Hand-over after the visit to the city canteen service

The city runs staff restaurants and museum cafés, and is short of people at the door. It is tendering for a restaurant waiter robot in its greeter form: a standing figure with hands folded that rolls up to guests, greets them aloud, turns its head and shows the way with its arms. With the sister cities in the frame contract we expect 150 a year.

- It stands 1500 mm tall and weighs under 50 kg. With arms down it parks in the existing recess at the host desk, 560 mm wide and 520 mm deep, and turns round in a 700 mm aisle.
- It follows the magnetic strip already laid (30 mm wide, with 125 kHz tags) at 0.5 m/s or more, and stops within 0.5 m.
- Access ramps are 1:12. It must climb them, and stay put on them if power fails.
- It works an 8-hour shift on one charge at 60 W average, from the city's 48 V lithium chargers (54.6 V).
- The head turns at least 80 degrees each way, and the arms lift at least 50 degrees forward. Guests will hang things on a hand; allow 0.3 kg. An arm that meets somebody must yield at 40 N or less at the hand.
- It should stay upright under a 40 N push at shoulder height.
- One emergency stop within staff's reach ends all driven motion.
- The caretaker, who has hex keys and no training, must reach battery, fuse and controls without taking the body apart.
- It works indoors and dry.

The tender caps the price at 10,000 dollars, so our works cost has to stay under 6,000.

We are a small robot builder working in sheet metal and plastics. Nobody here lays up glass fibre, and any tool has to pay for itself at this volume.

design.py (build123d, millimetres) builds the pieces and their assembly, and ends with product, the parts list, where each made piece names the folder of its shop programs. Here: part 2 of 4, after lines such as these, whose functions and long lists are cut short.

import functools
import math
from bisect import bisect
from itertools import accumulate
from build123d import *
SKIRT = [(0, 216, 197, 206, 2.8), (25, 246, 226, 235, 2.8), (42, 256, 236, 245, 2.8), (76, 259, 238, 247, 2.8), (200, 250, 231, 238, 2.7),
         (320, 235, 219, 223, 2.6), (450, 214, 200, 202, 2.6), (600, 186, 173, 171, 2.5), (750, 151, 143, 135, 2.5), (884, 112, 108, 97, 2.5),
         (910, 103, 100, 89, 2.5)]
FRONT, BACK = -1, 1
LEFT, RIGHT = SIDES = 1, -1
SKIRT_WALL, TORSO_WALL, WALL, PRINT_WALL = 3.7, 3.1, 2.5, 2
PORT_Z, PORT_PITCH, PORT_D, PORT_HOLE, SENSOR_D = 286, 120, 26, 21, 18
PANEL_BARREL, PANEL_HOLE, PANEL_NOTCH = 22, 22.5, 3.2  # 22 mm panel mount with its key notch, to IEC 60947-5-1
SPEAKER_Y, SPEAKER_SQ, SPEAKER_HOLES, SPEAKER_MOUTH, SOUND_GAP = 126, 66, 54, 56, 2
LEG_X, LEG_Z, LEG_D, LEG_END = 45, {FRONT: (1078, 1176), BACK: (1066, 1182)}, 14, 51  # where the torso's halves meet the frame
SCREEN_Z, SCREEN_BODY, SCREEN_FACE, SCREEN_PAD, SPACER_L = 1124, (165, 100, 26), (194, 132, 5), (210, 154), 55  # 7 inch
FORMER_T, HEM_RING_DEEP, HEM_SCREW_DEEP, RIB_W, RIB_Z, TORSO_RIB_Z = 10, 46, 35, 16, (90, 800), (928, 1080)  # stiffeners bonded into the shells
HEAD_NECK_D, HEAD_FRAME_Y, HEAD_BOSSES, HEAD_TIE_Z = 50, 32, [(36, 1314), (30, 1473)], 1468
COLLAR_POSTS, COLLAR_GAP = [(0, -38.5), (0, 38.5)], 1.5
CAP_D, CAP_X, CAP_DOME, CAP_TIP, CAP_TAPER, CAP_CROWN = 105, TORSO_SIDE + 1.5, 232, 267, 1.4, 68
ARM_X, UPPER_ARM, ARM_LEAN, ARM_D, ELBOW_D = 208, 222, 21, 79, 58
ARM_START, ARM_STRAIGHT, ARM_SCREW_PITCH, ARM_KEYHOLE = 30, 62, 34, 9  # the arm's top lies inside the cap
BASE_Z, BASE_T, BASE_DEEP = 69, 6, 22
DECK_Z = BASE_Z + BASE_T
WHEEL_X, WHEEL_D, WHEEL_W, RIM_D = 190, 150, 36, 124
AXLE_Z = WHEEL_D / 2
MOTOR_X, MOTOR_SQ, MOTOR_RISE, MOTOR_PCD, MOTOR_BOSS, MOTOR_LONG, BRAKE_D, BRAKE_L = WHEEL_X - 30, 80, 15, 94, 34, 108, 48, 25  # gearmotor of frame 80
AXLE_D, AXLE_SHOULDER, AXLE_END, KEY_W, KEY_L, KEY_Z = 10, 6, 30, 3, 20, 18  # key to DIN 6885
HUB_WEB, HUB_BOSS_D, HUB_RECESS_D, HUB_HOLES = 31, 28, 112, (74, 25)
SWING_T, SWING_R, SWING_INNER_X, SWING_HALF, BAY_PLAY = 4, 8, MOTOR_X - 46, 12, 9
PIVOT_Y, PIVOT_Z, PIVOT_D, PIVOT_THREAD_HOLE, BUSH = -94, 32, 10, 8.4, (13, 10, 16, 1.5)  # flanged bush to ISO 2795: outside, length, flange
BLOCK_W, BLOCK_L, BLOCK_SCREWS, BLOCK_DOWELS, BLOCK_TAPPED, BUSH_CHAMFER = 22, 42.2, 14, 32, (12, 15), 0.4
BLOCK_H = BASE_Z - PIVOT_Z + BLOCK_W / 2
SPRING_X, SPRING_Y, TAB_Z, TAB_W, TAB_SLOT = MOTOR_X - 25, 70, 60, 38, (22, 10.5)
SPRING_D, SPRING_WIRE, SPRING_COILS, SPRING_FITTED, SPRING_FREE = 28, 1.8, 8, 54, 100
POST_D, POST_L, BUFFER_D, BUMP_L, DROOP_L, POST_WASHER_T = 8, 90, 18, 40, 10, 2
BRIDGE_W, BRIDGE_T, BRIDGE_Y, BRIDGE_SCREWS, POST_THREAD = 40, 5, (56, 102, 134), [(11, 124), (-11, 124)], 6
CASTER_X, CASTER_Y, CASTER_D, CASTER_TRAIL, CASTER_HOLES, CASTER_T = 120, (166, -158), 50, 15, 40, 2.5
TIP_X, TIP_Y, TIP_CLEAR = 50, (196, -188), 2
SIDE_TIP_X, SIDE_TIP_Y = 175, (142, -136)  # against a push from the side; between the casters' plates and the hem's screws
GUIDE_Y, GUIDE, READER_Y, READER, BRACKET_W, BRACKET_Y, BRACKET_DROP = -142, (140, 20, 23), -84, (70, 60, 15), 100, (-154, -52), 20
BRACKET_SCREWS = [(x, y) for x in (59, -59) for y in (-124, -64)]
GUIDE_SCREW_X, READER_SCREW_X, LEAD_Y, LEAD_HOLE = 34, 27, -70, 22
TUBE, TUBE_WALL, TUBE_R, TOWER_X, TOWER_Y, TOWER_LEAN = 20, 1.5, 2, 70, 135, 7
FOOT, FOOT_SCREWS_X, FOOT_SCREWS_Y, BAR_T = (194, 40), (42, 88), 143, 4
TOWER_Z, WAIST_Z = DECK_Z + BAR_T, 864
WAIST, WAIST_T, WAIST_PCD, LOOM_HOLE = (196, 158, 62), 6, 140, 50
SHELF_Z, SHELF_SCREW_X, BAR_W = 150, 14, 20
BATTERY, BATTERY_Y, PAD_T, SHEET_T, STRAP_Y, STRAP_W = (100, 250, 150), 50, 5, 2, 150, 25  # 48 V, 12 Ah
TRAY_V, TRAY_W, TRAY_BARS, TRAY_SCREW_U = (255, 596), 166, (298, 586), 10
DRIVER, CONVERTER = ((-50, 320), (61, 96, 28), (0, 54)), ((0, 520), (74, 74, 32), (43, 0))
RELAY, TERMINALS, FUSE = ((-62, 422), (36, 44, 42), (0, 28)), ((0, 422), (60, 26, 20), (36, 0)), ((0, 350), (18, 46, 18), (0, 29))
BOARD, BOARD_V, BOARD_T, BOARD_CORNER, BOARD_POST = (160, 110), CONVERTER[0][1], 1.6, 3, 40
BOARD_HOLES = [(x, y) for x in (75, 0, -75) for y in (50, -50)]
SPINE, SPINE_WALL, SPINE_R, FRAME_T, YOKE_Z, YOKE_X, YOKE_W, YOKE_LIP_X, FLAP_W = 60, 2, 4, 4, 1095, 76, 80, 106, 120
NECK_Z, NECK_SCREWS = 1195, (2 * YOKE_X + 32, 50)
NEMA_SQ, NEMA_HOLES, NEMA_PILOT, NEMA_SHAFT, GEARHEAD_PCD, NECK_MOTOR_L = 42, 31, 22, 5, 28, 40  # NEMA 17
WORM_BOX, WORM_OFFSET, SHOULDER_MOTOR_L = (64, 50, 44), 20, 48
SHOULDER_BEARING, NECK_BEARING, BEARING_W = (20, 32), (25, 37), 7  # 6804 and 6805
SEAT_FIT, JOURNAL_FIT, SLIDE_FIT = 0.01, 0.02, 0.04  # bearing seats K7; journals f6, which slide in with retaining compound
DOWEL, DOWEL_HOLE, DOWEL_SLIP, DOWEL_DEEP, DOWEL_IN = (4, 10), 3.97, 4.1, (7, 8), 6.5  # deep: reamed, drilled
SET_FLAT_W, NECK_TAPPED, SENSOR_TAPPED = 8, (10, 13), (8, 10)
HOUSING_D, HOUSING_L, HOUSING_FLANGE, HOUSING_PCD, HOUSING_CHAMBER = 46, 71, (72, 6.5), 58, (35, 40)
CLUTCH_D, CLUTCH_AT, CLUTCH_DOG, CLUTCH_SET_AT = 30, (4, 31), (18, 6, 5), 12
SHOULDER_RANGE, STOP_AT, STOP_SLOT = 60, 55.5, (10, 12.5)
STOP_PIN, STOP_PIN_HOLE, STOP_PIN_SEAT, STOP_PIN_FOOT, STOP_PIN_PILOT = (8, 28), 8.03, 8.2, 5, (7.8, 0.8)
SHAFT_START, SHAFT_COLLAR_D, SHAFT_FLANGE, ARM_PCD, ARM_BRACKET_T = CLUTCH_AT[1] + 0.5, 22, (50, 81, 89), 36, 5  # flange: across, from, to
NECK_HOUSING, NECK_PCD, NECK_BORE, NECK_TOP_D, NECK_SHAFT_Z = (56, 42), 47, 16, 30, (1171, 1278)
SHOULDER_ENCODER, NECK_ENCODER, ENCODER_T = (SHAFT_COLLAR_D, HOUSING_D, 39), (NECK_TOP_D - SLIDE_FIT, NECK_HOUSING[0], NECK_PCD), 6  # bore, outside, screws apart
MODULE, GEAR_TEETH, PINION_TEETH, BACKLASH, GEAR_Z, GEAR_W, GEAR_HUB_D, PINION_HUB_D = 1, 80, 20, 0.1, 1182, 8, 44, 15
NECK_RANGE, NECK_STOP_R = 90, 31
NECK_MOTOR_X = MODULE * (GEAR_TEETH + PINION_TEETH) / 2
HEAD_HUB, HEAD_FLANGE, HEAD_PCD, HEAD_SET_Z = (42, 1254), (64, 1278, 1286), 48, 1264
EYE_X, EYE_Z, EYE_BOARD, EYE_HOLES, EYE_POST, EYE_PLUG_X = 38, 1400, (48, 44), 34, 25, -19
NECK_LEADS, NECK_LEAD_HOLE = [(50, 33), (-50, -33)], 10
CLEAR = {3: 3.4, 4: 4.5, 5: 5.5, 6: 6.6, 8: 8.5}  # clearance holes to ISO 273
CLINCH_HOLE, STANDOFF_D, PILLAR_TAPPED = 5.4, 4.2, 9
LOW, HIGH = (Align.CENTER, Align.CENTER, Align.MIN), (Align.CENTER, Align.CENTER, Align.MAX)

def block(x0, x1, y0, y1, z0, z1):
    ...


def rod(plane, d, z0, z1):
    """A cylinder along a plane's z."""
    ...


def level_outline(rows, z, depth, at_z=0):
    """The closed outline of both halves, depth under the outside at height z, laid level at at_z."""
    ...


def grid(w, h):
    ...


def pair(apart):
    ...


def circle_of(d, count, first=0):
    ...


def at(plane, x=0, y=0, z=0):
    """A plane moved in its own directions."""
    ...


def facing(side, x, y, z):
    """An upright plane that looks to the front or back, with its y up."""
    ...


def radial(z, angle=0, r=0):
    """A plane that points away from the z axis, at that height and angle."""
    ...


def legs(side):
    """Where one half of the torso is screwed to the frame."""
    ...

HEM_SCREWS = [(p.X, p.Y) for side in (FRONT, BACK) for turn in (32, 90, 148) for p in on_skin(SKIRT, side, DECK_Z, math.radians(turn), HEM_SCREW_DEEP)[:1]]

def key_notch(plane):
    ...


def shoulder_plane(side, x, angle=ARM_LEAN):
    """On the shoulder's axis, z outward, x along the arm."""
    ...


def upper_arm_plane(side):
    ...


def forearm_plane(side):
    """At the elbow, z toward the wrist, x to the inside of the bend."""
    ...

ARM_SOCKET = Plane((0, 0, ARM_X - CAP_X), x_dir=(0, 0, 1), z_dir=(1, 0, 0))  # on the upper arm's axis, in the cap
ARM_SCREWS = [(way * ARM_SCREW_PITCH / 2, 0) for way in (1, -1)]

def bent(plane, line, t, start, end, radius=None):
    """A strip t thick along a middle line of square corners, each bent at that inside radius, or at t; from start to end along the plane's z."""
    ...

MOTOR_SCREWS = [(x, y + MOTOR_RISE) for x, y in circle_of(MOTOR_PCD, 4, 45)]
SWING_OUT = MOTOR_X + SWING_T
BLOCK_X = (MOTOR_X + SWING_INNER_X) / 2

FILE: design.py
RIM = (WHEEL_X - WHEEL_W / 2 - MOTOR_X, WHEEL_X + WHEEL_W / 2 - MOTOR_X)
SPRING_Z = TAB_Z + SWING_T
SPRING_TOP = SPRING_Z + SPRING_FITTED
POST_Z = SPRING_TOP - POST_L
CASTERS, END_GUARDS, SIDE_GUARDS = ([(side * x, y) for side in SIDES for y in ys]
                                    for x, ys in ((CASTER_X, CASTER_Y), (TIP_X, TIP_Y), (SIDE_TIP_X, SIDE_TIP_Y)))
TIP_WHEELS = END_GUARDS + SIDE_GUARDS
TIP_HOLES, TIP_AXLE = circle_of(CASTER_HOLES, 2), Vector(0, 0, CASTER_D / 2 + TIP_CLEAR - BASE_Z)
TIP_SCREWS = [(x + u, y + v) for x, y in TIP_WHEELS for u, v in TIP_HOLES]
CASTER_SCREWS = [(x + u, y + v) for x, y in CASTERS for u, v in grid(CASTER_HOLES, CASTER_HOLES)]
CASTER_AXLE = Vector(0, CASTER_TRAIL, CASTER_D / 2 - BASE_Z)
FOOT_SCREWS = [(side * x, way * FOOT_SCREWS_Y) for way in (FRONT, BACK) for x in FOOT_SCREWS_X for side in SIDES]
PIVOT_SCREWS, PIVOT_DOWELS = ([(side * BLOCK_X + way * apart / 2, PIVOT_Y) for side in SIDES for way in (1, -1)] for apart in (BLOCK_SCREWS, BLOCK_DOWELS))
BRIDGE_FEET = [(side * SPRING_X + x, y) for side in SIDES for x, y in BRIDGE_SCREWS]


def swing_to(face, buffer):
    """The swing at which a face of the arm's tab meets the rim of a buffer; both are given by their height."""
    along, up = SPRING_Y + BUFFER_D / 2 - PIVOT_Y, buffer - PIVOT_Z
    return round(math.degrees(math.acos((face - PIVOT_Z) / math.hypot(along, up)) - math.atan2(along, up)), 1)


DROOP, BUMP = swing_to(TAB_Z, POST_Z + POST_WASHER_T + DROOP_L), swing_to(SPRING_Z, SPRING_TOP - BUMP_L)  # 11 down and 7 up at the wheel


def sideways(side, x, y, z):
    """An upright plane that looks to the left or right, with its y up."""
    return Plane((side * x, y, z), x_dir=(0, side, 0), z_dir=(side, 0, 0))


def axle_plane(side):
    return sideways(side, MOTOR_X, 0, AXLE_Z)


def make_base_plate():
    """Each drive comes up through a bay of its own, and drops out of it again for a new tyre."""
    well, motor_end = MOTOR_SQ / 2 + BAY_PLAY, MOTOR_X - MOTOR_LONG - 4
    rooms = [(motor_end - BRAKE_L, MOTOR_X, -BRAKE_D / 2 - BAY_PLAY, BRAKE_D / 2 + BAY_PLAY), (motor_end, MOTOR_X, -well, well),
             (SPRING_X - 21, SWING_OUT + 4, 0, SPRING_Y + TAB_W / 2 + 7), (MOTOR_X - 4, WHEEL_X + WHEEL_W / 2 + 4, -WHEEL_D / 2 - 8, WHEEL_D / 2 + 8)]
    with BuildPart() as plate:
        with BuildSketch():
            add(level_outline(SKIRT, DECK_Z, BASE_DEEP))
            with BuildSketch(mode=Mode.PRIVATE) as bay:
                for x0, x1, y0, y1 in rooms:
                    with Locations((x0, y0)):
                        Rectangle(x1 - x0, y1 - y0, align=Align.MIN)
                fillet(bay.vertices(), 4)
            add([bay.sketch, bay.sketch.mirror(Plane.YZ)], mode=Mode.SUBTRACT)
            for places, d in ((CASTER_SCREWS + TIP_SCREWS + FOOT_SCREWS + BRIDGE_FEET, 5), (BRACKET_SCREWS, 4), (PIVOT_SCREWS, CLEAR[5]),
                              (PIVOT_DOWELS, DOWEL_SLIP), (HEM_SCREWS, CLEAR[6]), ([(0, LEAD_Y)], LEAD_HOLE)):
                with Locations(places):
                    Circle(d / 2, mode=Mode.SUBTRACT)
        extrude(amount=BASE_T, dir=(0, 0, 1))
    return plate.part


def make_spring_bridge():
    """Reaches over the swing arm's tab; the spring's guide is screwed into it from below."""
    t, (nose, leg, heel) = BRIDGE_T, BRIDGE_Y
    top, foot = SPRING_TOP + t / 2, DECK_Z + t / 2
    with BuildPart() as bridge:
        add(bent(Plane.YZ, [(nose, top), (leg, top), (leg, foot), (heel, foot)], t, -BRIDGE_W / 2, BRIDGE_W / 2))
        add([rod(at(Plane.XY, x, y), CLEAR[5], DECK_Z, DECK_Z + t) for x, y in BRIDGE_SCREWS], mode=Mode.SUBTRACT)
        add(rod(at(Plane.XY, 0, SPRING_Y), POST_THREAD, SPRING_TOP, SPRING_TOP + t), mode=Mode.SUBTRACT)
    return bridge.part


@functools.cache
def make_left_swing_arm():
    """Carries the gearmotor; a fork at the pivot in front, and a tab for the spring behind."""
    t, low, high, half = SWING_T, PIVOT_Z - SWING_HALF, PIVOT_Z + SWING_HALF, MOTOR_SQ / 2 + 4
    nose, mid, tab, root = PIVOT_Y - 19, AXLE_Z + MOTOR_RISE, (SPRING_Y - TAB_W / 2, SPRING_Y + TAB_W / 2), TAB_Z + SWING_R + 2 * t
    cheek = Plane.YZ.offset(MOTOR_X)
    with BuildPart() as arm:
        add(bent(Plane.XY, [(MOTOR_X + t / 2, PIVOT_Y), (MOTOR_X + t / 2, nose), (SWING_INNER_X - t / 2, nose), (SWING_INNER_X - t / 2, PIVOT_Y + 15)], t, low, high, SWING_R))
        with BuildSketch(cheek):
            Polygon((PIVOT_Y, low), (PIVOT_Y + 24, low), (-20, mid - half), (half, mid - half), (half, root), (tab[1], root), (tab[1], root + 10),
                    (half, mid + half), (-half, mid + half), (-half, mid), (PIVOT_Y + 18, high), (PIVOT_Y, high), align=None)
        extrude(amount=t)
        add(bent(Plane.XZ, [(MOTOR_X + t / 2, root), (MOTOR_X + t / 2, TAB_Z + t / 2), (SPRING_X - 17, TAB_Z + t / 2)], t, -tab[1], -tab[0], SWING_R))
        with BuildSketch(axle_plane(LEFT)):
            Circle(MOTOR_BOSS / 2 + 0.2)
            with Locations(MOTOR_SCREWS):
                Circle(CLEAR[5] / 2)
        extrude(amount=t, mode=Mode.SUBTRACT)
        with BuildSketch(Plane.XY.offset(TAB_Z)):
            with Locations((SPRING_X, SPRING_Y)):
                SlotOverall(*TAB_SLOT, rotation=90)
        extrude(amount=t, mode=Mode.SUBTRACT)
        pivot = sideways(LEFT, 0, PIVOT_Y, PIVOT_Z)
        add([rod(pivot, PIVOT_D, MOTOR_X, SWING_OUT), rod(pivot, PIVOT_THREAD_HOLE, SWING_INNER_X - t, SWING_INNER_X)], mode=Mode.SUBTRACT)
    return arm.part


def make_right_swing_arm():
    with BuildPart() as arm:
        add(mirror(make_left_swing_arm(), Plane.YZ, mode=Mode.PRIVATE))
    return arm.part


def make_pivot_block():
    """Hangs under the base, foot up; two dowels set the wheel's toe."""
    with BuildPart() as part:
        Box(BLOCK_L, BLOCK_W, BLOCK_H, align=LOW)
        with Locations([sideways(side, BLOCK_L / 2, 0, BASE_Z - PIVOT_Z) for side in SIDES]):
            CounterSinkHole(BUSH[0] / 2, BUSH[0] / 2 + BUSH_CHAMFER, BLOCK_L / 2, counter_sink_angle=90)
        with Locations([Plane((way * BLOCK_SCREWS / 2, 0, 0), z_dir=(0, 0, -1)) for way in (1, -1)]):
            Hole(5 / 2, BLOCK_TAPPED[0])
            Hole(4.2 / 2, BLOCK_TAPPED[1])
        with Locations([Plane((way * BLOCK_DOWELS / 2, 0, 0), z_dir=(0, 0, -1)) for way in (1, -1)]):
            Hole(DOWEL_HOLE / 2, DOWEL_DEEP[0])
            Hole(3.8 / 2, DOWEL_DEEP[1])
    return part.part


def turned(outside, bore=()):
    """A solid about z from the corners (diameter, z) of its outside and its bore, both in the order of z."""
    return Solid.revolve(Face(Wire.make_polygon([(d / 2, 0, z) for d, z in [*outside, *bore[::-1]]])), 360, Axis.Z)


HUB_OUTSIDE = [(HUB_BOSS_D, AXLE_SHOULDER), (HUB_BOSS_D, RIM[0]), (RIM_D - 2, RIM[0]), (RIM_D, RIM[0] + 1), (RIM_D, RIM[1] - 1), (RIM_D - 2, RIM[1])]
HUB_BORE = [(AXLE_D + 1, AXLE_SHOULDER), (AXLE_D, AXLE_SHOULDER + 0.5), (AXLE_D, HUB_WEB), (HUB_RECESS_D, HUB_WEB), (HUB_RECESS_D, RIM[1])]
KEY_FOOT, KEYWAY = AXLE_D / 2 - 1.8, AXLE_D / 2 + 1.4


def make_wheel_hub():
    with BuildPart() as hub:
        add(turned(HUB_OUTSIDE, HUB_BORE))
        with PolarLocations(HUB_HOLES[0] / 2, 6):
            Cylinder(HUB_HOLES[1] / 2, RIM[1], align=LOW, mode=Mode.SUBTRACT)
        Box(KEYWAY, KEY_W, RIM[1], align=(Align.MIN, Align.CENTER, Align.MIN), mode=Mode.SUBTRACT)
    return hub.part


def make_tyre():
    with BuildPart() as tyre:
        Cylinder(WHEEL_D / 2, WHEEL_W)
        fillet(tyre.edges().filter_by(GeomType.CIRCLE), 6)
        Hole(RIM_D / 2)
    return tyre.part


def make_wheel_spring():
    return ring(SPRING_D, SPRING_D - 2 * SPRING_WIRE, 0, SPRING_FITTED)


def make_sensor_bracket():
    """Hangs the guide bar and tag reader under the base, clear of its steel."""
    x, t = BRACKET_W / 2 - SHEET_T / 2, SHEET_T
    top, low = -t / 2, t / 2 - BRACKET_DROP
    with BuildPart() as hat:
        add(bent(Plane.XZ, [(-x - 19, top), (-x, top), (-x, low), (x, low), (x, top), (x + 19, top)], t, -BRACKET_Y[1], -BRACKET_Y[0]))
        with Locations(BRACKET_SCREWS + SENSOR_SCREWS):
            Hole(CLEAR[4] / 2)
        with Locations((0, GUIDE_Y), (0, LEAD_Y)):
            Hole(6)
    return hat.part


SENSOR_SCREWS = [(side * x, y) for x, y in ((GUIDE_SCREW_X, GUIDE_Y), (READER_SCREW_X, READER_Y)) for side in SIDES]

# ---------------------------------------------------------------- tower, battery and electrics
LEAN = math.tan(math.radians(TOWER_LEAN))
POST_LONG = (WAIST_Z - TOWER_Z) / math.cos(math.radians(TOWER_LEAN))
SHELF_Y = TOWER_Y - (SHELF_Z + BAR_T / 2 - TOWER_Z) * LEAN
SHELF_SCREWS = grid(2 * SHELF_SCREW_X, 2 * SHELF_Y)
POST_FACE = Plane(Rot(0, 0, 180) * Pos(0, -TOWER_Y, TOWER_Z) * Rot(90 - TOWER_LEAN, 0, 0)).offset(TUBE / 2)
TRAY = POST_FACE.offset(BAR_T)
TRAY_SCREWS = [(side * TRAY_SCREW_U, v) for v in TRAY_BARS for side in SIDES]
BOARD_SEAT = at(TRAY, 0, BOARD_V, SHEET_T + BOARD_POST)
BATTERY_Z = SHELF_Z + BAR_T + SHEET_T + PAD_T


def fixings(unit, side=1):
    """The two screws of a unit on the tray."""
    (u, v), _, (du, dv) = unit
    return [(side * u + way * du, v + way * dv) for way in (1, -1)]


FIXINGS = fixings(DRIVER) + fixings(DRIVER, -1) + fixings(RELAY) + fixings(RELAY, -1) + fixings(CONVERTER) + fixings(TERMINALS) + fixings(FUSE)


def square_tube(size, wall, r, start, end):
    with BuildPart() as tube:
        with BuildSketch(Plane.XY.offset(start)):
            RectangleRounded(size, size, r)
            RectangleRounded(size - 2 * wall, size - 2 * wall, r - wall, mode=Mode.SUBTRACT)
        extrude(amount=end - start)
    return tube.part


def make_tower_post():
    with BuildPart() as post:
        add(square_tube(TUBE, TUBE_WALL, TUBE_R, -5, POST_LONG + 5))
        split(bisect_by=Plane.XY.rotated((TOWER_LEAN, 0, 0)))
        split(bisect_by=Plane.XY.offset(POST_LONG).rotated((TOWER_LEAN, 0, 0)), keep=Keep.BOTTOM)
    return post.part


def flat_bar(size, t, *holes, r=3):
    """A laser-cut rectangle with holes: (places, diameter)."""
    with BuildPart() as bar:
        with BuildSketch():
            RectangleRounded(*size, r) if r else Rectangle(*size)
            for places, d in holes:
                with Locations(places):
                    Circle(d / 2, mode=Mode.SUBTRACT)
        extrude(amount=t)
    return bar.part


def make_tower_foot():
    return flat_bar(FOOT, BAR_T, ([(x, FOOT_SCREWS_Y - TOWER_Y) for x, _ in FOOT_SCREWS[:4]], CLEAR[5]), ([(side * TOWER_X, 0) for side in SIDES], 8))


def make_shelf_bar():
    return flat_bar((2 * TOWER_X - TUBE, BAR_W - 4), BAR_T, ([(side * SHELF_SCREW_X, 0) for side in SIDES], 4), r=0)


def make_tray_bar():
    return flat_bar((2 * TOWER_X + 8, BAR_W), BAR_T, ([(side * TRAY_SCREW_U, 0) for side in SIDES], 4))


def make_waist_plate():
    return flat_bar(WAIST[:2], WAIST_T, (circle_of(WAIST_PCD, 6), 6), ([(0, 0)], LOOM_HOLE + 10), r=WAIST[2])


def make_battery_tray():
    """The pack lifts over the low lip behind, and slides straight out of the hatch; a notch in each wall keeps the strap."""
    t, x, floor = SHEET_T, BATTERY[0] / 2 + 4, SHEET_T / 2
    front, back = BATTERY_Y - BATTERY[1] / 2 - 3, BATTERY_Y + BATTERY[1] / 2 + 3
    with BuildPart() as tray:
        add(bent(Plane.XZ, [(-x, 50), (-x, floor), (x, floor), (x, 50)], t, 6 - back, -6 - front))
        add(bent(Plane.YZ, [(front, 30), (front, floor), (back, floor), (back, 18)], t, 6 - x, x - 6))
        add(block(-SHELF_SCREW_X - 13, SHELF_SCREW_X + 13, front - 5, front + 5, -1, 40), mode=Mode.SUBTRACT)
        add(block(-SHELF_SCREW_X - 10, SHELF_SCREW_X + 10, -SHELF_Y - 9, front + 5, 0, t))
        add(block(-x - t, x + t, STRAP_Y - STRAP_W / 2 - 1, STRAP_Y + STRAP_W / 2 + 1, 40, 50), mode=Mode.SUBTRACT)
        with Locations(SHELF_SCREWS):
            Hole(CLEAR[4] / 2)
    return tray.part


def make_battery_pad():
    return flat_bar((BATTERY[0] - 4, BATTERY[1] - 8), PAD_T, ([(side * SHELF_SCREW_X, SHELF_Y - BATTERY_Y) for side in SIDES], 10))


def make_electronics_tray():
    with BuildPart() as tray:
        with BuildSketch():
            with Locations((0, sum(TRAY_V) / 2)):
                RectangleRounded(TRAY_W, TRAY_V[1] - TRAY_V[0], 8)
            for places, d in ((TRAY_SCREWS, CLEAR[4]), (FIXINGS, CLINCH_HOLE), ([(u, BOARD_V + v) for u, v in BOARD_HOLES], CLEAR[3])):
                with Locations(places):
                    Circle(d / 2, mode=Mode.SUBTRACT)
        extrude(amount=SHEET_T)
    return tray.part


def make_controller_board():
    return flat_bar(BOARD, BOARD_T, (BOARD_HOLES, 3.2), r=BOARD_CORNER)


EYE_SCREWS = pair(EYE_HOLES)


def make_eye_board():
    return flat_bar(EYE_BOARD, BOARD_T, (EYE_SCREWS, 3.2), r=BOARD_CORNER)


# ---------------------------------------------------------------- upper frame, shoulders and neck
FLANGE_Z = WAIST_Z + WAIST_T
SPINE_Z = FLANGE_Z + BAR_T
NECK_TOP = NECK_Z + FRAME_T
MID_SWING = ARM_LEAN + SHOULDER_RANGE / 2  # the housing is set to the middle of the arm's swing
HOUSING_SCREWS = circle_of(HOUSING_PCD, 4, 45)
ARM_BOLTS, ARM_DOWEL = circle_of(ARM_PCD, 3, 60), circle_of(ARM_PCD, 3)[1]
BEARING_AT = (HOUSING_CHAMBER[1], HOUSING_L - BEARING_W)
GEAR_SET_Z = GEAR_Z - 5
PILOT_HOLE = NEMA_PILOT + 0.03


def make_waist_flange():
    with BuildPart() as flange:
        with BuildSketch() as outline:
            RegularPolygon(WAIST_PCD / 2 + 10, 6)
            fillet(outline.vertices(), 9)
            Circle(LOOM_HOLE / 2, mode=Mode.SUBTRACT)
            with Locations(circle_of(WAIST_PCD, 6)):
                Circle(CLEAR[6] / 2, mode=Mode.SUBTRACT)
        extrude(amount=BAR_T)
    return flange.part


def make_spine():
    return square_tube(SPINE, SPINE_WALL, SPINE_R, 0, YOKE_Z - SPINE_Z)


def flaps(z, low):
    """A plate at height z whose front and back edges are folded down, for the torso's screws."""
    y = LEG_END - FRAME_T / 2
    return bent(Plane.YZ, [(-y, low), (-y, z + FRAME_T / 2), (y, z + FRAME_T / 2), (y, low)], FRAME_T, -FLAP_W / 2, FLAP_W / 2)


def leg_threads(row):
    return [rod(leg, 4, -FRAME_T, 0) for side in (FRONT, BACK) for leg in legs(side)[row::2]]


def make_shoulder_yoke():
    """The shoulder bar: a cheek for each arm's drive, and lips for the neck plate."""
    x, low, high = YOKE_X - FRAME_T / 2, YOKE_Z + FRAME_T / 2, NECK_Z - FRAME_T / 2
    with BuildPart() as yoke:
        add(bent(Plane.XZ, [(-YOKE_LIP_X, high), (-x, high), (-x, low), (x, low), (x, high), (YOKE_LIP_X, high)], FRAME_T, -YOKE_W / 2, YOKE_W / 2))
        add(flaps(YOKE_Z, LEG_Z[BACK][0] - 9))
        add(rod(Plane.XY, LOOM_HOLE - 8, YOKE_Z, YOKE_Z + FRAME_T), mode=Mode.SUBTRACT)
        for side in SIDES:
            motor, housing = shoulder_plane(side, YOKE_X, 0), shoulder_plane(side, YOKE_X, MID_SWING)
            add([rod(motor, PILOT_HOLE, -FRAME_T, 0)] + [rod(at(motor, u, v), CLEAR[3], -FRAME_T, 0) for u, v in circle_of(GEARHEAD_PCD, 4, 45)]
                + [rod(at(housing, u, v), d, -FRAME_T, 0) for places, d in ((HOUSING_SCREWS, 4), (pair(HOUSING_PCD), DOWEL_SLIP)) for u, v in places], mode=Mode.SUBTRACT)
        add(leg_threads(0) + [rod(at(Plane.XY, u, v), 4, NECK_Z - FRAME_T, NECK_Z) for u, v in grid(*NECK_SCREWS)], mode=Mode.SUBTRACT)
    return yoke.part


def make_neck_plate():
    with BuildPart() as plate:
        add(flaps(NECK_Z, LEG_Z[FRONT][1] - 8))
        with BuildSketch(Plane.XY.offset(NECK_Z)):
            RectangleRounded(2 * YOKE_LIP_X, YOKE_W, 6)
        extrude(amount=FRAME_T)
        with BuildSketch(Plane.XY.offset(NECK_Z)):
            for places, d in (([(0, 0)], NECK_BEARING[1] - 3), ([(-NECK_STOP_R, 0), *COLLAR_POSTS], 4), (grid(*NECK_SCREWS) + circle_of(NECK_PCD, 4, 45), CLEAR[4]), ([(NECK_MOTOR_X, 0)], PILOT_HOLE),
                              ([(NECK_MOTOR_X + u, v) for u, v in grid(NEMA_HOLES, NEMA_HOLES)], CLEAR[3]), (NECK_LEADS, NECK_LEAD_HOLE), (pair(NECK_PCD), DOWEL_SLIP)):
                with Locations(places):
                    Circle(d / 2)
        extrude(amount=FRAME_T, mode=Mode.SUBTRACT)
        add(leg_threads(1), mode=Mode.SUBTRACT)
    return plate.part


SHOULDER_SEAT, NECK_SEAT = SHOULDER_BEARING[1] - SEAT_FIT, NECK_BEARING[1] - SEAT_FIT
SHOULDER_JOURNAL, NECK_JOURNAL = SHOULDER_BEARING[0] - JOURNAL_FIT, NECK_BEARING[0] - JOURNAL_FIT
HOUSING_OUTSIDE = [(HOUSING_FLANGE[0] - 1, 0), (HOUSING_FLANGE[0], 0.5), HOUSING_FLANGE, (HOUSING_D, HOUSING_FLANGE[1]), (HOUSING_D, HOUSING_L - 0.5), (HOUSING_D - 1, HOUSING_L)]
HOUSING_BORE = [(HOUSING_CHAMBER[0], 0), (HOUSING_CHAMBER[0], BEARING_AT[0] - 1.5), (SHOULDER_SEAT, BEARING_AT[0]), (SHOULDER_SEAT, BEARING_AT[0] + BEARING_W),
                (SHOULDER_BEARING[1] - 3, BEARING_AT[0] + BEARING_W), (SHOULDER_BEARING[1] - 3, BEARING_AT[1]), (SHOULDER_SEAT, BEARING_AT[1]),
                (SHOULDER_SEAT, HOUSING_L - 0.5), (SHOULDER_SEAT + 1, HOUSING_L)]
STOP_SEATS = [radial(STOP_AT, 180 + way * SHOULDER_RANGE / 2, HOUSING_D / 2) for way in (1, -1)]


def encoder_threads(encoder, z):
    """Two blind M3 holes in a housing's end."""
    return [rod(at(Plane.XY, x, y), d, z - deep, z) for x, y in pair(encoder[2]) for d, deep in zip((3, 2.5), SENSOR_TAPPED)]


def make_shoulder_housing():
    """Holds the slip clutch, the shaft's two bearings and the encoder; the stop pin swings in a slot between two drilled seats."""
    with BuildPart() as housing:
        add(turned(HOUSING_OUTSIDE, HOUSING_BORE))
        with Locations(HOUSING_SCREWS):
            Hole(CLEAR[4] / 2)
        with Locations(pair(HOUSING_PCD)):
            Hole(DOWEL_HOLE / 2)
        add(block(-STOP_SLOT[1], -40, -40, 40, STOP_AT - STOP_SLOT[0] / 2, STOP_AT + STOP_SLOT[0] / 2), mode=Mode.SUBTRACT)
        add([rod(end, STOP_PIN_SEAT, -12, 1) for end in STOP_SEATS] + encoder_threads(SHOULDER_ENCODER, HOUSING_L), mode=Mode.SUBTRACT)
    return housing.part


CLIP_GROOVE = (SHOULDER_BEARING[0] - 1, BEARING_AT[0] - 1.3, BEARING_AT[0])  # to DIN 471: across, from, to
SHAFT_OUTSIDE = [(SHOULDER_JOURNAL - 1, SHAFT_START), (SHOULDER_JOURNAL, SHAFT_START + 0.5), (SHOULDER_JOURNAL, HOUSING_L), (SHAFT_COLLAR_D, HOUSING_L),
                 (SHAFT_COLLAR_D, SHAFT_FLANGE[1]), SHAFT_FLANGE[:2], (SHAFT_FLANGE[0], SHAFT_FLANGE[2] - 0.5), (SHAFT_FLANGE[0] - 1, SHAFT_FLANGE[2])]
DOG_SLOT = CLUTCH_DOG[1] + 0.2


def make_shoulder_shaft():
    """The clutch's dog lies in the slot across its end; the stop pin slides into a blind hole."""
    with BuildPart() as shaft:
        add(turned(SHAFT_OUTSIDE, [(0, SHAFT_START), (0, SHAFT_FLANGE[2])]))
        add(rod(Plane.XY, 30, *CLIP_GROOVE[1:]) - rod(Plane.XY, *CLIP_GROOVE), mode=Mode.SUBTRACT)
        with Locations(ARM_BOLTS):
            Hole(6 / 2)
        with Locations(ARM_DOWEL):
            Hole(DOWEL_HOLE / 2)
        add([block(-20, 20, -DOG_SLOT / 2, DOG_SLOT / 2, SHAFT_START, SHAFT_START + CLUTCH_DOG[2]), rod(radial(STOP_AT), STOP_PIN_HOLE, -20, STOP_PIN_FOOT),
             rod(radial(STOP_AT), STOP_PIN_PILOT[0], 0, STOP_PIN_FOOT + STOP_PIN_PILOT[1])], mode=Mode.SUBTRACT)
    return shaft.part


ARM_SEAT = YOKE_X + SHAFT_FLANGE[2] - CAP_X  # the face of the shaft's flange, in the cap


def make_arm_bracket():
    """A disc that is bolted to the shoulder shaft and centres the cap, with a leg folded out for the arm."""
    t, half, leg = ARM_BRACKET_T, 30, ARM_START - ARM_BRACKET_T / 2
    with BuildPart() as bracket:
        with BuildSketch(Plane.XY.offset(ARM_SEAT)):
            Circle(CAP_D / 2 - WALL - 0.7)
            with Locations((ARM_START - 2 * t - 0.5, 0)):
                Rectangle(CAP_D, 2 * (half + t), align=(Align.MIN, Align.CENTER), mode=Mode.SUBTRACT)
        extrude(amount=t)
        add(bent(Plane.XZ, [(0, ARM_SEAT + t / 2), (leg, ARM_SEAT + t / 2), (leg, ARM_X - CAP_X + ARM_SCREW_PITCH / 2 + 9)], t, -half, half))
        add([rod(at(Plane.XY, x, y), d, 0, ARM_SEAT + t) for places, d in ((ARM_BOLTS, CLEAR[6]), ([ARM_DOWEL], 4.1)) for x, y in places], mode=Mode.SUBTRACT)
        add([rod(at(ARM_SOCKET, x, y), CLEAR[5], ARM_START - t, ARM_START) for x, y in ARM_SCREWS], mode=Mode.SUBTRACT)
    return bracket.part


NECK_OUTSIDE = [(NECK_HOUSING[0] - 1, 0), (NECK_HOUSING[0], 0.5), (NECK_HOUSING[0], NECK_HOUSING[1] - 1), (NECK_HOUSING[0] - 2, NECK_HOUSING[1])]
NECK_SEATS = [(NECK_SEAT + 1, 0), (NECK_SEAT, 0.5), (NECK_SEAT, BEARING_W), (NECK_BEARING[1] - 3, BEARING_W), (NECK_BEARING[1] - 3, NECK_HOUSING[1] - BEARING_W),
              (NECK_SEAT, NECK_HOUSING[1] - BEARING_W), (NECK_SEAT, NECK_HOUSING[1] - 0.5), (NECK_SEAT + 1, NECK_HOUSING[1])]


def make_neck_housing():
    """Two dowels in its foot fix the gears' centre distance."""
    with BuildPart() as housing:
        add(turned(NECK_OUTSIDE, NECK_SEATS))
        with Locations([Plane((x, y, 0), z_dir=(0, 0, -1)) for x, y in circle_of(NECK_PCD, 4, 45)]):
            Hole(4 / 2, NECK_TAPPED[0])
            Hole(3.3 / 2, NECK_TAPPED[1])
        with Locations([Plane((x, y, 0), z_dir=(0, 0, -1)) for x, y in pair(NECK_PCD)]):
            Hole(DOWEL_HOLE / 2, DOWEL_DEEP[0])
            Hole(3.8 / 2, DOWEL_DEEP[1])
        add(encoder_threads(NECK_ENCODER, NECK_HOUSING[1]), mode=Mode.SUBTRACT)
    return housing.part


NECK_SHOULDER = NECK_TOP + NECK_HOUSING[1]
POST_OUTSIDE = [(NECK_BEARING[0] - 1, NECK_SHAFT_Z[0]), (NECK_BEARING[0] - SLIDE_FIT, NECK_SHAFT_Z[0] + 0.5), (NECK_BEARING[0] - SLIDE_FIT, NECK_TOP),
                (NECK_JOURNAL, NECK_TOP + 0.5), (NECK_JOURNAL, NECK_SHOULDER), (NECK_BEARING[0] + 3.5, NECK_SHOULDER), (NECK_BEARING[0] + 3.5, NECK_SHOULDER + 2),
                (NECK_TOP_D - SLIDE_FIT, NECK_SHOULDER + 2), (NECK_TOP_D - SLIDE_FIT, NECK_SHAFT_Z[1] - 1), (NECK_TOP_D - 2, NECK_SHAFT_Z[1])]
POST_BORE = [(NECK_BORE + 1, NECK_SHAFT_Z[0]), (NECK_BORE, NECK_SHAFT_Z[0] + 0.5), (NECK_BORE, NECK_SHAFT_Z[1] - 0.5), (NECK_BORE + 1, NECK_SHAFT_Z[1])]
GEAR_FLAT, HEAD_FLAT = NECK_BEARING[0] / 2 - 1, NECK_TOP_D / 2 - 1


def make_neck_shaft():
    """Hollow for the eyes' leads, with a flat for the gear and one for the head."""
    half = SET_FLAT_W / 2
    with BuildPart() as shaft:
        add(turned(POST_OUTSIDE, POST_BORE))
        add([block(-GEAR_FLAT, -20, -20, 20, GEAR_SET_Z - half, GEAR_SET_Z + half), block(-20, 20, HEAD_FLAT, 20, HEAD_SET_Z - half, HEAD_SET_Z + half)], mode=Mode.SUBTRACT)
    return shaft.part


def teeth(count, start, end):
    """An involute spur gear of 20 degrees, with a tooth on +x."""
    pitch = MODULE * count / 2
    base, root, tip = pitch * math.cos(math.radians(20)), pitch - 1.25 * MODULE, pitch + MODULE

    def flank(r, middle, way):
        turn = math.acos(base / max(r, base))
        half = (math.pi * MODULE / 2 - BACKLASH) / (2 * pitch) + math.tan(math.radians(20)) - math.radians(20) - math.tan(turn) + turn
        return Vector(r * math.cos(middle + way * half), r * math.sin(middle + way * half), start)

    edges, step = [], 2 * math.pi / count
    for middle in (k * step for k in range(count)):
        edges += [Edge.make_three_point_arc(*(flank(r, middle, -1) for r in (root, pitch, tip))), Edge.make_line(flank(tip, middle, -1), flank(tip, middle, 1)),
                  Edge.make_three_point_arc(*(flank(r, middle, 1) for r in (tip, pitch, root))), Edge.make_line(flank(root, middle, 1), flank(root, middle + step, -1))]
    return Solid.extrude(Face(Wire(edges)), (0, 0, end - start))


def gear_blank(count, hub_d, hub_start, start, end):
    """The outside of a gear with its hub below."""
    tip_d = MODULE * (count + 2)
    return [(hub_d - 1, hub_start), (hub_d, hub_start + 0.5), (hub_d, start), (tip_d, start), (tip_d, end)]


def plain_bore(d, start, end):
    return [(d + 1, start), (d, start + 0.5), (d, end - 0.5), (d + 1, end)]


GEAR_OUTSIDE = gear_blank(GEAR_TEETH, GEAR_HUB_D, -10, 0, GEAR_W) + [(NECK_BEARING[0] + 3.5, GEAR_W), (NECK_BEARING[0] + 3.5, NECK_TOP - GEAR_Z)]
GEAR_BORE = plain_bore(NECK_BEARING[0], GEAR_OUTSIDE[0][1], GEAR_OUTSIDE[-1][1])
PINION_OUTSIDE = gear_blank(PINION_TEETH, PINION_HUB_D, -9, -1, GEAR_W + 1)
PINION_BORE = plain_bore(NEMA_SHAFT, PINION_OUTSIDE[0][1], PINION_OUTSIDE[-1][1])


def gear(count, outside, bore, screw_d, screw_angle, *holes):
    (tip_d, start), (_, end) = outside[3:5]
    with BuildPart() as wheel:
        add(turned([(min(d, tip_d - 5 * MODULE), z) for d, z in outside], bore))
        add(teeth(count, start, end) - rod(Plane.XY, tip_d - 6 * MODULE, start, end))
        add([rod(radial(GEAR_SET_Z - GEAR_Z, screw_angle), screw_d, 0, tip_d), *holes], mode=Mode.SUBTRACT)
    return wheel.part


def make_neck_gear():
    """It runs in grease. Its nose bears on the lower bearing's inner ring and so holds the shaft down.
    A screw head on it meets one under the neck plate at 167 degrees each way, so that no hand can wind up the eyes' leads."""
    return gear(GEAR_TEETH, GEAR_OUTSIDE, GEAR_BORE, 5, 180, rod(at(Plane.XY, NECK_STOP_R), 4, 0, GEAR_W))


def make_neck_pinion():
    return gear(PINION_TEETH, PINION_OUTSIDE, PINION_BORE, 3, 0)


SOCKET_DEEP, SOCKET_HIGH = (z - HEAD_HUB[1] for z in HEAD_FLANGE[1:])
SOCKET_OUTSIDE = [(HEAD_HUB[0] - 1, 0), (HEAD_HUB[0], 0.5), (HEAD_HUB[0], SOCKET_DEEP), (HEAD_FLANGE[0], SOCKET_DEEP), (HEAD_FLANGE[0], SOCKET_HIGH - 0.5),
                  (HEAD_FLANGE[0] - 1, SOCKET_HIGH)]
SOCKET_BORE = [(NECK_TOP_D + 1, 0), (NECK_TOP_D, 0.5), (NECK_TOP_D, SOCKET_DEEP), (NECK_BORE, SOCKET_DEEP), (NECK_BORE, SOCKET_HIGH - 0.5), (NECK_BORE + 1, SOCKET_HIGH)]


def make_head_flange():
    """The head's socket on the neck shaft."""
    with BuildPart() as flange:
        add(turned(SOCKET_OUTSIDE, SOCKET_BORE))
        with Locations(circle_of(HEAD_PCD, 4, 45)):
            Hole(5 / 2)
        add(rod(radial(HEAD_SET_Z - HEAD_HUB[1], 90), 5, 0, 30), mode=Mode.SUBTRACT)
    return flange.part


def make_head_frame():
    """One stands before the neck and one behind, tied at the top; each carries half of the head, the front one the eyes too."""
    t, foot, y = SHEET_T, HEAD_FLANGE[2], HEAD_FRAME_Y
    (_, low), (_, high) = HEAD_BOSSES
    with BuildPart() as frame:
        add(bent(Plane.YZ, [(-10, foot + t / 2), (t / 2 - y, foot + t / 2), (t / 2 - y, foot + 12)], t, -26, 26))
        with BuildSketch(facing(FRONT, 0, t - y, 0)):
            half = [(26, foot + 12), (45, low - 7), (45, high - 35), (38, high + 8)]
            Polygon(*half, *[(-x, z) for x, z in half[::-1]], align=None)
            with Locations((0, EYE_Z - 12)):
                RectangleRounded(52, 110, 8, mode=Mode.SUBTRACT)
            with Locations([(way * x, z) for x, z in HEAD_BOSSES for way in SIDES]):
                Circle(CLINCH_HOLE / 2, mode=Mode.SUBTRACT)
            with Locations([(x, EYE_Z + z) for x, z in grid(2 * EYE_X, EYE_HOLES)]):
                Circle(STANDOFF_D / 2, mode=Mode.SUBTRACT)
            with Locations((0, HEAD_TIE_Z)):
                Circle(CLEAR[4] / 2, mode=Mode.SUBTRACT)
        extrude(amount=t)
        add([rod(at(Plane.XY, u, v), CLEAR[5], foot, foot + t) for u, v in circle_of(HEAD_PCD, 4, 45) if v < 0], mode=Mode.SUBTRACT)
    return frame.part


# ---------------------------------------------------------------- standard parts
def ring(d, bore, start, end):
    with BuildPart() as part:
        add(rod(Plane.XY, d, start, end))
        Hole(bore / 2)
    return part.part


def hexagon(across, start, end):
    return Solid.extrude(Face(Wire.make_polygon([(x, y, start) for x, y in circle_of(across / math.cos(math.pi / 6), 6)])), (0, 0, end - start))


@functools.cache
def screw(d, length, button=False):
    """ISO 4762, or with a button head ISO 7380."""
    head, key = {3: (5.5, 2.5), 4: (7, 3), 5: (8.5, 4), 6: (10, 5), 8: (13, 6)}[d]
    crown = [(1.9 * d, 0), (1.9 * d, 0.08 * d), (1.6 * d, 0.3 * d), (0.85 * d, 0.55 * d)] if button else [(head, 0), (head, 0.9 * d), (0.9 * head, d)]
    top = crown[-1][1]
    with BuildPart() as part:
        add(turned([(0, -length), (0.76 * d, -length), (d, 0.12 * d - length), (d, 0), *crown, (0, top)]))
        add(hexagon(0.62 * d if button else key, 0.4 * top, top), mode=Mode.SUBTRACT)
    return part.part


def set_screw(d, length):
    """ISO 4026."""
    with BuildPart() as part:
        add(turned([(0, -length), (0.76 * d, -length), (d, 0.12 * d - length), (d, 0), (0, 0)]))
        add(hexagon(d / 2, -0.45 * d, 0), mode=Mode.SUBTRACT)
    return part.part


def nut(d, across, high, collar=0):
    """ISO 4032 or ISO 4035, or with a nylon collar ISO 7040."""
    with BuildPart() as part:
        add([hexagon(across, 0, high), rod(Plane.XY, 0.88 * across, 0, high + collar)])
        Hole(d / 2)
    return part.part


def dowel(d, length):
    """ISO 2338, or hardened ISO 8734."""
    with BuildPart() as part:
        add(rod(Plane.XY, d, 0, length))
        chamfer(part.edges().filter_by(GeomType.CIRCLE), 0.4)
    return part.part


def clinch_nut():
    with BuildPart() as part:
        add([rod(Plane.XY, 7.9, 0, 2), rod(Plane.XY, CLINCH_HOLE, -0.9, 0)])
        Hole(4 / 2)
    return part.part


def bearing_rings(bore, d):
    """The inner and outer ring of a sealed ball bearing."""
    with BuildPart() as outer:
        add(turned([(bore + 4, 0.3), (d - 4, 0.3), (d - 4, 0), (d, 0), (d, BEARING_W), (d - 4, BEARING_W), (d - 4, BEARING_W - 0.3), (bore + 4, BEARING_W - 0.3)]))
    return ring(bore + 3.8, bore, 0, BEARING_W), outer.part

def grommet(hole, bore, wall, lip=5):
    """A rubber ring with a groove for a wall whose outer face is z = 0."""
    with BuildPart() as part:
        add(turned([(bore, 1.5), (hole + lip, 1.5), (hole + lip, 0), (hole, 0), (hole, -wall), (hole + lip, -wall), (hole + lip, -wall - 1.5), (bore, -wall - 1.5)]))
    return part.part


def circlip():
    """DIN 471, 20 x 1.2."""
    with BuildPart() as part:
        add(ring(23.6, SHOULDER_BEARING[0] - 1, 0, 1.2))
        Box(20, 3, 4, align=(Align.MIN, Align.CENTER, Align.CENTER), mode=Mode.SUBTRACT)
    return part.part


def flanged_bush():
    d, long, flange, t = BUSH
    with BuildPart() as part:
        add(turned([(PIVOT_D + 0.03, t), (flange, t), (flange, 0), (d, 0), (d, -long), (PIVOT_D + 0.03, -long)]))
    return part.part


PIVOT_GRIP = SWING_OUT - SWING_INNER_X


def shoulder_bolt(d, grip):
    """ISO 7379."""
    head, high, thread, long = {8: (13, 5.5, 6, 11), 10: (16, 7, 8, 13)}[d]
    with BuildPart() as part:
        add([rod(Plane.XY, head, 0, high), rod(Plane.XY, d - 0.03, -grip, 0), rod(Plane.XY, thread, -grip - long, 0)])
        add(hexagon(d / 2, 0.4 * high, high), mode=Mode.SUBTRACT)
    return part.part


def spacer():
    with BuildPart() as part:
        add([hexagon(7, 0, SPACER_L), rod(Plane.XY, 4, -6, 0)])
        add(rod(Plane.XY, 4, SPACER_L - 12, SPACER_L), mode=Mode.SUBTRACT)
    return part.part


def pillar(d, across, long):
    """A hexagon spacer with a thread in each end."""
    with BuildPart() as part:
        add(hexagon(across, 0, long))
        add([rod(Plane.XY, d, 0, PILLAR_TAPPED), rod(Plane.XY, d, long - PILLAR_TAPPED, long)], mode=Mode.SUBTRACT)
    return part.part


# ---------------------------------------------------------------- bought units
def case(w, h, start, end, r=3, y=0):
    with BuildPart() as part:
        with BuildSketch(Plane.XY.offset(start)):
            with Locations((0, y)):
                RectangleRounded(w, h, r)
        extrude(amount=end - start)
    return part.part


def gearmotor_case():
    with BuildPart() as motor:
        add([case(MOTOR_SQ, MOTOR_SQ, -56, 0, 7, MOTOR_RISE), rod(at(Plane.XY, 0, MOTOR_RISE), MOTOR_SQ - 3, -MOTOR_LONG, -56), rod(Plane.XY, MOTOR_BOSS, 0, 3)])
        add(rod(at(Plane.XY, 0, MOTOR_RISE), BRAKE_D, -MOTOR_LONG - BRAKE_L, -MOTOR_LONG))
        add([rod(Plane.XY, 15.1, -20, 3)] + [rod(at(Plane.XY, x, y), 5, -12, 0) for x, y in MOTOR_SCREWS], mode=Mode.SUBTRACT)
    return motor.part


def axle_key():
    with BuildPart() as key:
        with BuildSketch(Plane.YZ.offset(KEY_FOOT)):
            with Locations((0, KEY_Z)):
                SlotOverall(KEY_L, KEY_W, rotation=90)
        extrude(amount=KEY_W)
    return key.part


def gearmotor_shaft():
    with BuildPart() as shaft:
        add([rod(Plane.XY, 15, -19.9, AXLE_SHOULDER), rod(Plane.XY, AXLE_D - 0.01, 0, AXLE_END)])
        add([axle_key(), rod(Plane.XY, 5, AXLE_END - 10, AXLE_END)], mode=Mode.SUBTRACT)
    return shaft.part


def stepper(start, long):
    with BuildPart() as motor:
        add(block(-NEMA_SQ / 2, NEMA_SQ / 2, -NEMA_SQ / 2, NEMA_SQ / 2, start - long, start))
        chamfer(motor.edges().filter_by(Axis.Z), 3.5)
    return motor.part


def shoulder_motor_case():
    """A worm gearbox, with the stepper at its side."""
    long, wide, thick = WORM_BOX
    worm = Plane((WORM_OFFSET, -wide / 2, -thick / 2), x_dir=(1, 0, 0), z_dir=(0, 1, 0))
    with BuildPart() as motor:
        add([case(long, wide, -thick, 0).moved(Pos(WORM_OFFSET / 2, 0, 0)), stepper(0, SHOULDER_MOTOR_L).moved(worm.location), rod(Plane.XY, NEMA_PILOT, 0, 2)])
        add([rod(Plane.XY, AXLE_D + 0.1, -15, 2)] + [rod(at(Plane.XY, x, y), 3, -8, 0) for x, y in circle_of(GEARHEAD_PCD, 4, 45)], mode=Mode.SUBTRACT)
    return motor.part


def shoulder_motor_shaft():
    with BuildPart() as shaft:
        add(rod(Plane.XY, AXLE_D - 0.01, -14.9, AXLE_END))
        add(axle_key(), mode=Mode.SUBTRACT)
    return shaft.part


def slip_clutch():
    """A keyed hub that drives a dog through sprung friction discs."""
    (start, end), (long, wide, high) = CLUTCH_AT, CLUTCH_DOG
    with BuildPart() as clutch:
        add([rod(Plane.XY, CLUTCH_D, start, end), block(-long / 2, long / 2, -wide / 2, wide / 2, end, end + high)])
        chamfer(clutch.faces().sort_by(Axis.Z)[-1].edges(), 0.8)
        add([rod(Plane.XY, AXLE_D, start, AXLE_END - FRAME_T), block(0, KEYWAY, -KEY_W / 2, KEY_W / 2, start, AXLE_END - FRAME_T),
             rod(radial(CLUTCH_SET_AT), 4, 0, CLUTCH_D)], mode=Mode.SUBTRACT)
    return clutch.part


def encoder_parts(bore, d, screws):
    """The case and the rotor of a hollow-shaft encoder."""
    with BuildPart() as body:
        add(ring(d, bore + 6.2, 0, ENCODER_T))
        with Locations(pair(screws)):
            Hole(CLEAR[3] / 2)
    return body.part, ring(bore + 6, bore + SLIDE_FIT, 2, ENCODER_T)


def neck_motor_case():
    with BuildPart() as motor:
        add([stepper(0, NECK_MOTOR_L), rod(Plane.XY, NEMA_PILOT, 0, 2)])
        add([rod(Plane.XY, 5.1, -15, 2)] + [rod(at(Plane.XY, x, y), 3, -4.5, 0) for x, y in grid(NEMA_HOLES, NEMA_HOLES)], mode=Mode.SUBTRACT)
    return motor.part


def flatted_shaft(d, long, flat):
    with BuildPart() as shaft:
        add(rod(Plane.XY, d - 0.01, -14.9, long))
        add(block(d / 2 - flat, d, -d, d, long - 15, long), mode=Mode.SUBTRACT)
    return shaft.part


def caster_plate():
    with BuildPart() as plate:
        add([case(CASTER_HOLES + 14, CASTER_HOLES + 14, -CASTER_T, 0, 6), turned([(0, -2), (34, -2), (34, -8), (8, -8), (8, -11.2), (14, -11.2), (14, -14), (0, -14)])])
        with Locations(grid(CASTER_HOLES, CASTER_HOLES)):
            Hole(CLEAR[5] / 2)
    return plate.part


def caster_fork():
    with BuildPart() as fork:
        add(rod(Plane.XY, 34, -11.1, -8.05))
        with BuildSketch(Plane.YZ.offset(10.5), Plane.YZ.offset(-13)):
            Polygon((-10, -11.1), (CASTER_TRAIL - 7, CASTER_AXLE.Z - 6), (CASTER_TRAIL + 7, CASTER_AXLE.Z - 6), (CASTER_TRAIL + 7, CASTER_AXLE.Z + 6), (10, -11.1), align=None)
        extrude(amount=2.5)
        add(rod(Plane(CASTER_AXLE, z_dir=(1, 0, 0)), 6, -15, 15))
        add(rod(Plane.XY, 8.1, -12, 0), mode=Mode.SUBTRACT)
    return fork.part


def fixed_fork():
    with BuildPart() as fork:
        add(case(CASTER_HOLES + 14, 30, -CASTER_T, 0, 14))  # round ends, which the skirt's hem clears on its way down
        with Locations(TIP_HOLES):
            Hole(CLEAR[5] / 2)
        with BuildSketch(Plane.YZ.offset(10.5), Plane.YZ.offset(-13)):
            Polygon((-14, -CASTER_T), (-7, TIP_AXLE.Z - 6), (7, TIP_AXLE.Z - 6), (14, -CASTER_T), align=None)
        extrude(amount=CASTER_T)
        add(rod(Plane(TIP_AXLE, z_dir=(1, 0, 0)), 6, -14, 14))
    return fork.part


def caster_wheel():
    with BuildPart() as wheel:
        Cylinder(CASTER_D / 2, 20.6)
        fillet(wheel.edges().filter_by(GeomType.CIRCLE), 4)
        Hole(6.1 / 2)
    return wheel.part


def under_floor_sensor(size, screw_x):
    with BuildPart() as unit:
        add(case(*size[:2], -size[2], 0))
        add([rod(at(Plane.XY, side * screw_x), 4, -9, 0) for side in SIDES], mode=Mode.SUBTRACT)
    return unit.part


def tray_unit(unit, fins=0):
    """A boxed unit with two fixing ears, and fins if it runs warm."""
    _, (w, h, high), (du, dv) = unit
    with BuildPart() as box:
        add([case(w, h, 0, high), case(2 * du + 12, 2 * dv + 12, 0, 3)])
        with Locations((du, dv), (-du, -dv)):
            Hole(CLEAR[4] / 2)
        add([block(x - 2, x + 2, 14 - h / 2, h / 2 - 14, high - 6, high) for x in ((k - (fins - 1) / 2) * 7 for k in range(fins))], mode=Mode.SUBTRACT)
    return box.part


PACK_PLUGS = (22, 134)


def battery():
    with BuildPart() as pack:
        Box(*BATTERY, align=LOW)
        fillet(pack.edges(), 4)
        end = facing(BACK, 0, BATTERY[1] / 2, 0)
        add([case(26, 16, 0, 12).moved(at(end, x, PACK_PLUGS[1]).location) for x in (PACK_PLUGS[0], -PACK_PLUGS[0])])  # power plug and charging plug
        add((case(92, 18, 0, 36) - block(-41, 41, -10, 10, 0, 26)).moved(at(end, 0, 90).location))  # handle
    return pack.part


def battery_strap():
    x, low, top = BATTERY[0] / 2, SHELF_Z + BAR_T - BATTERY_Z, BATTERY[2]
    with BuildPart() as strap:
        with BuildSketch(Plane.XZ):
            for t, mode in ((1.5, Mode.ADD), (0, Mode.SUBTRACT)):
                half = [(x + 5 + t, low - t), (x + 5 + t, low + 41), (x + t, top + t)]
                Polygon(*half, *[(-u, v) for u, v in half[::-1]], align=None, mode=mode)
        extrude(amount=12.5, both=True)
    return strap.part


def round_unit(*outline):
    with BuildPart() as unit:
        add(turned([(0, outline[0][1]), *outline, (0, outline[-1][1])]))
    return unit.part


SENSOR_LONG, PANEL_LONG, GASKET_T, GASKET = 20, 38, 2, 1.6  # the gasket: free, and squeezed


def port_sensor():
    return round_unit((SENSOR_D, -SENSOR_LONG), (SENSOR_D, 1.5), (PORT_D - 2, 1.5), (PORT_D - 2, 4.5), (PORT_D - 5, 6), (14, 6), (14, 5))


def panel_unit(*front):
    """A button, switch or socket with a lug for the notch of its hole."""
    with BuildPart() as unit:
        add(round_unit((PANEL_BARREL - 3, -PANEL_LONG), (PANEL_BARREL - 3, -16), (PANEL_BARREL, -16), (PANEL_BARREL, GASKET), (28, GASKET), *front))
        add(rod(key_notch(Plane.XY), PANEL_NOTCH - 0.4, -3, GASKET - GASKET_T))
    return unit.part


def touch_screen():
    with BuildPart() as screen:
        add([case(*SCREEN_FACE[:2], 0, SCREEN_FACE[2], 8), case(*SCREEN_BODY[:2], -SCREEN_BODY[2], 0)])
        add(case(154, 86, SCREEN_FACE[2] - 0.8, SCREEN_FACE[2], 1), mode=Mode.SUBTRACT)
        with Locations([(side * LEG_X, z - SCREEN_Z) for side in SIDES for z in LEG_Z[BACK]]):
            Hole(CLEAR[4] / 2)
    return screen.part


def speaker():
    with BuildPart() as unit:
        add([case(SPEAKER_SQ, SPEAKER_SQ, -2, 0, 6), turned([(0, -2), (60, -2), (36, -16), (40, -16), (40, -30), (0, -30)])])
        add(turned([(0, 0), (54, 0), (18, -11), (0, -8)]), mode=Mode.SUBTRACT)
        with Locations(grid(SPEAKER_HOLES, SPEAKER_HOLES)):
            Hole(CLEAR[3] / 2)
    return unit.part


# ---------------------------------------------------------------- places
def spots(plane, points=((0, 0),), z=0, over=False):
    """Places on a plane, z above it; turned over for parts that stand on its other side."""
    return [plane.location * Pos(x, y, z) * Rot(180 * over, 0, 0) for x, y in points]


def each(planes, points=((0, 0),), z=0, over=False):
    """The same places on several planes."""
    return [place for plane in planes for place in spots(plane, points, z, over)]


def fitted(shape, *places):
    """Copies of one piece."""
    return [place * shape for some in places for place in some]


FLOOR, HALF_TURN = Plane.XY, [Rot(0, 0, 0), Rot(0, 0, 180)]
AXLES = [axle_plane(side) for side in SIDES]
PIVOTS = [sideways(side, 0, PIVOT_Y, PIVOT_Z) for side in SIDES]
BUSHES = [at(pivot, z=BLOCK_X + way * BLOCK_L / 2).location * Rot(90 - 90 * way, 0, 0) for pivot in PIVOTS for way in (1, -1)]
SPRINGS = [(side * SPRING_X, SPRING_Y) for side in SIDES]
POSTS = [turn * Pos(side * TOWER_X, -TOWER_Y, TOWER_Z) * Rot(-TOWER_LEAN, 0, 0) for turn in HALF_TURN for side in SIDES]
BLOCKS = spots(FLOOR, [(side * BLOCK_X, PIVOT_Y) for side in SIDES], BASE_Z, True)
RIBS = [turn * Pos(0, FORMER_T / 2, 0) * Rot(90, 0, 0) for turn in HALF_TURN]
DRIVERS, RELAYS = ([(side * u, v) for side in SIDES] for u, v in (DRIVER[0], RELAY[0]))
SHOULDERS, GEARHEADS, HOUSINGS = ([shoulder_plane(side, YOKE_X, angle) for side in SIDES] for angle in (ARM_LEAN, 0, MID_SWING))
CAPS, FOREARMS = [shoulder_plane(side, CAP_X) for side in SIDES], [forearm_plane(side) for side in SIDES]
ARMS = [upper_arm_plane(side) for side in SIDES]
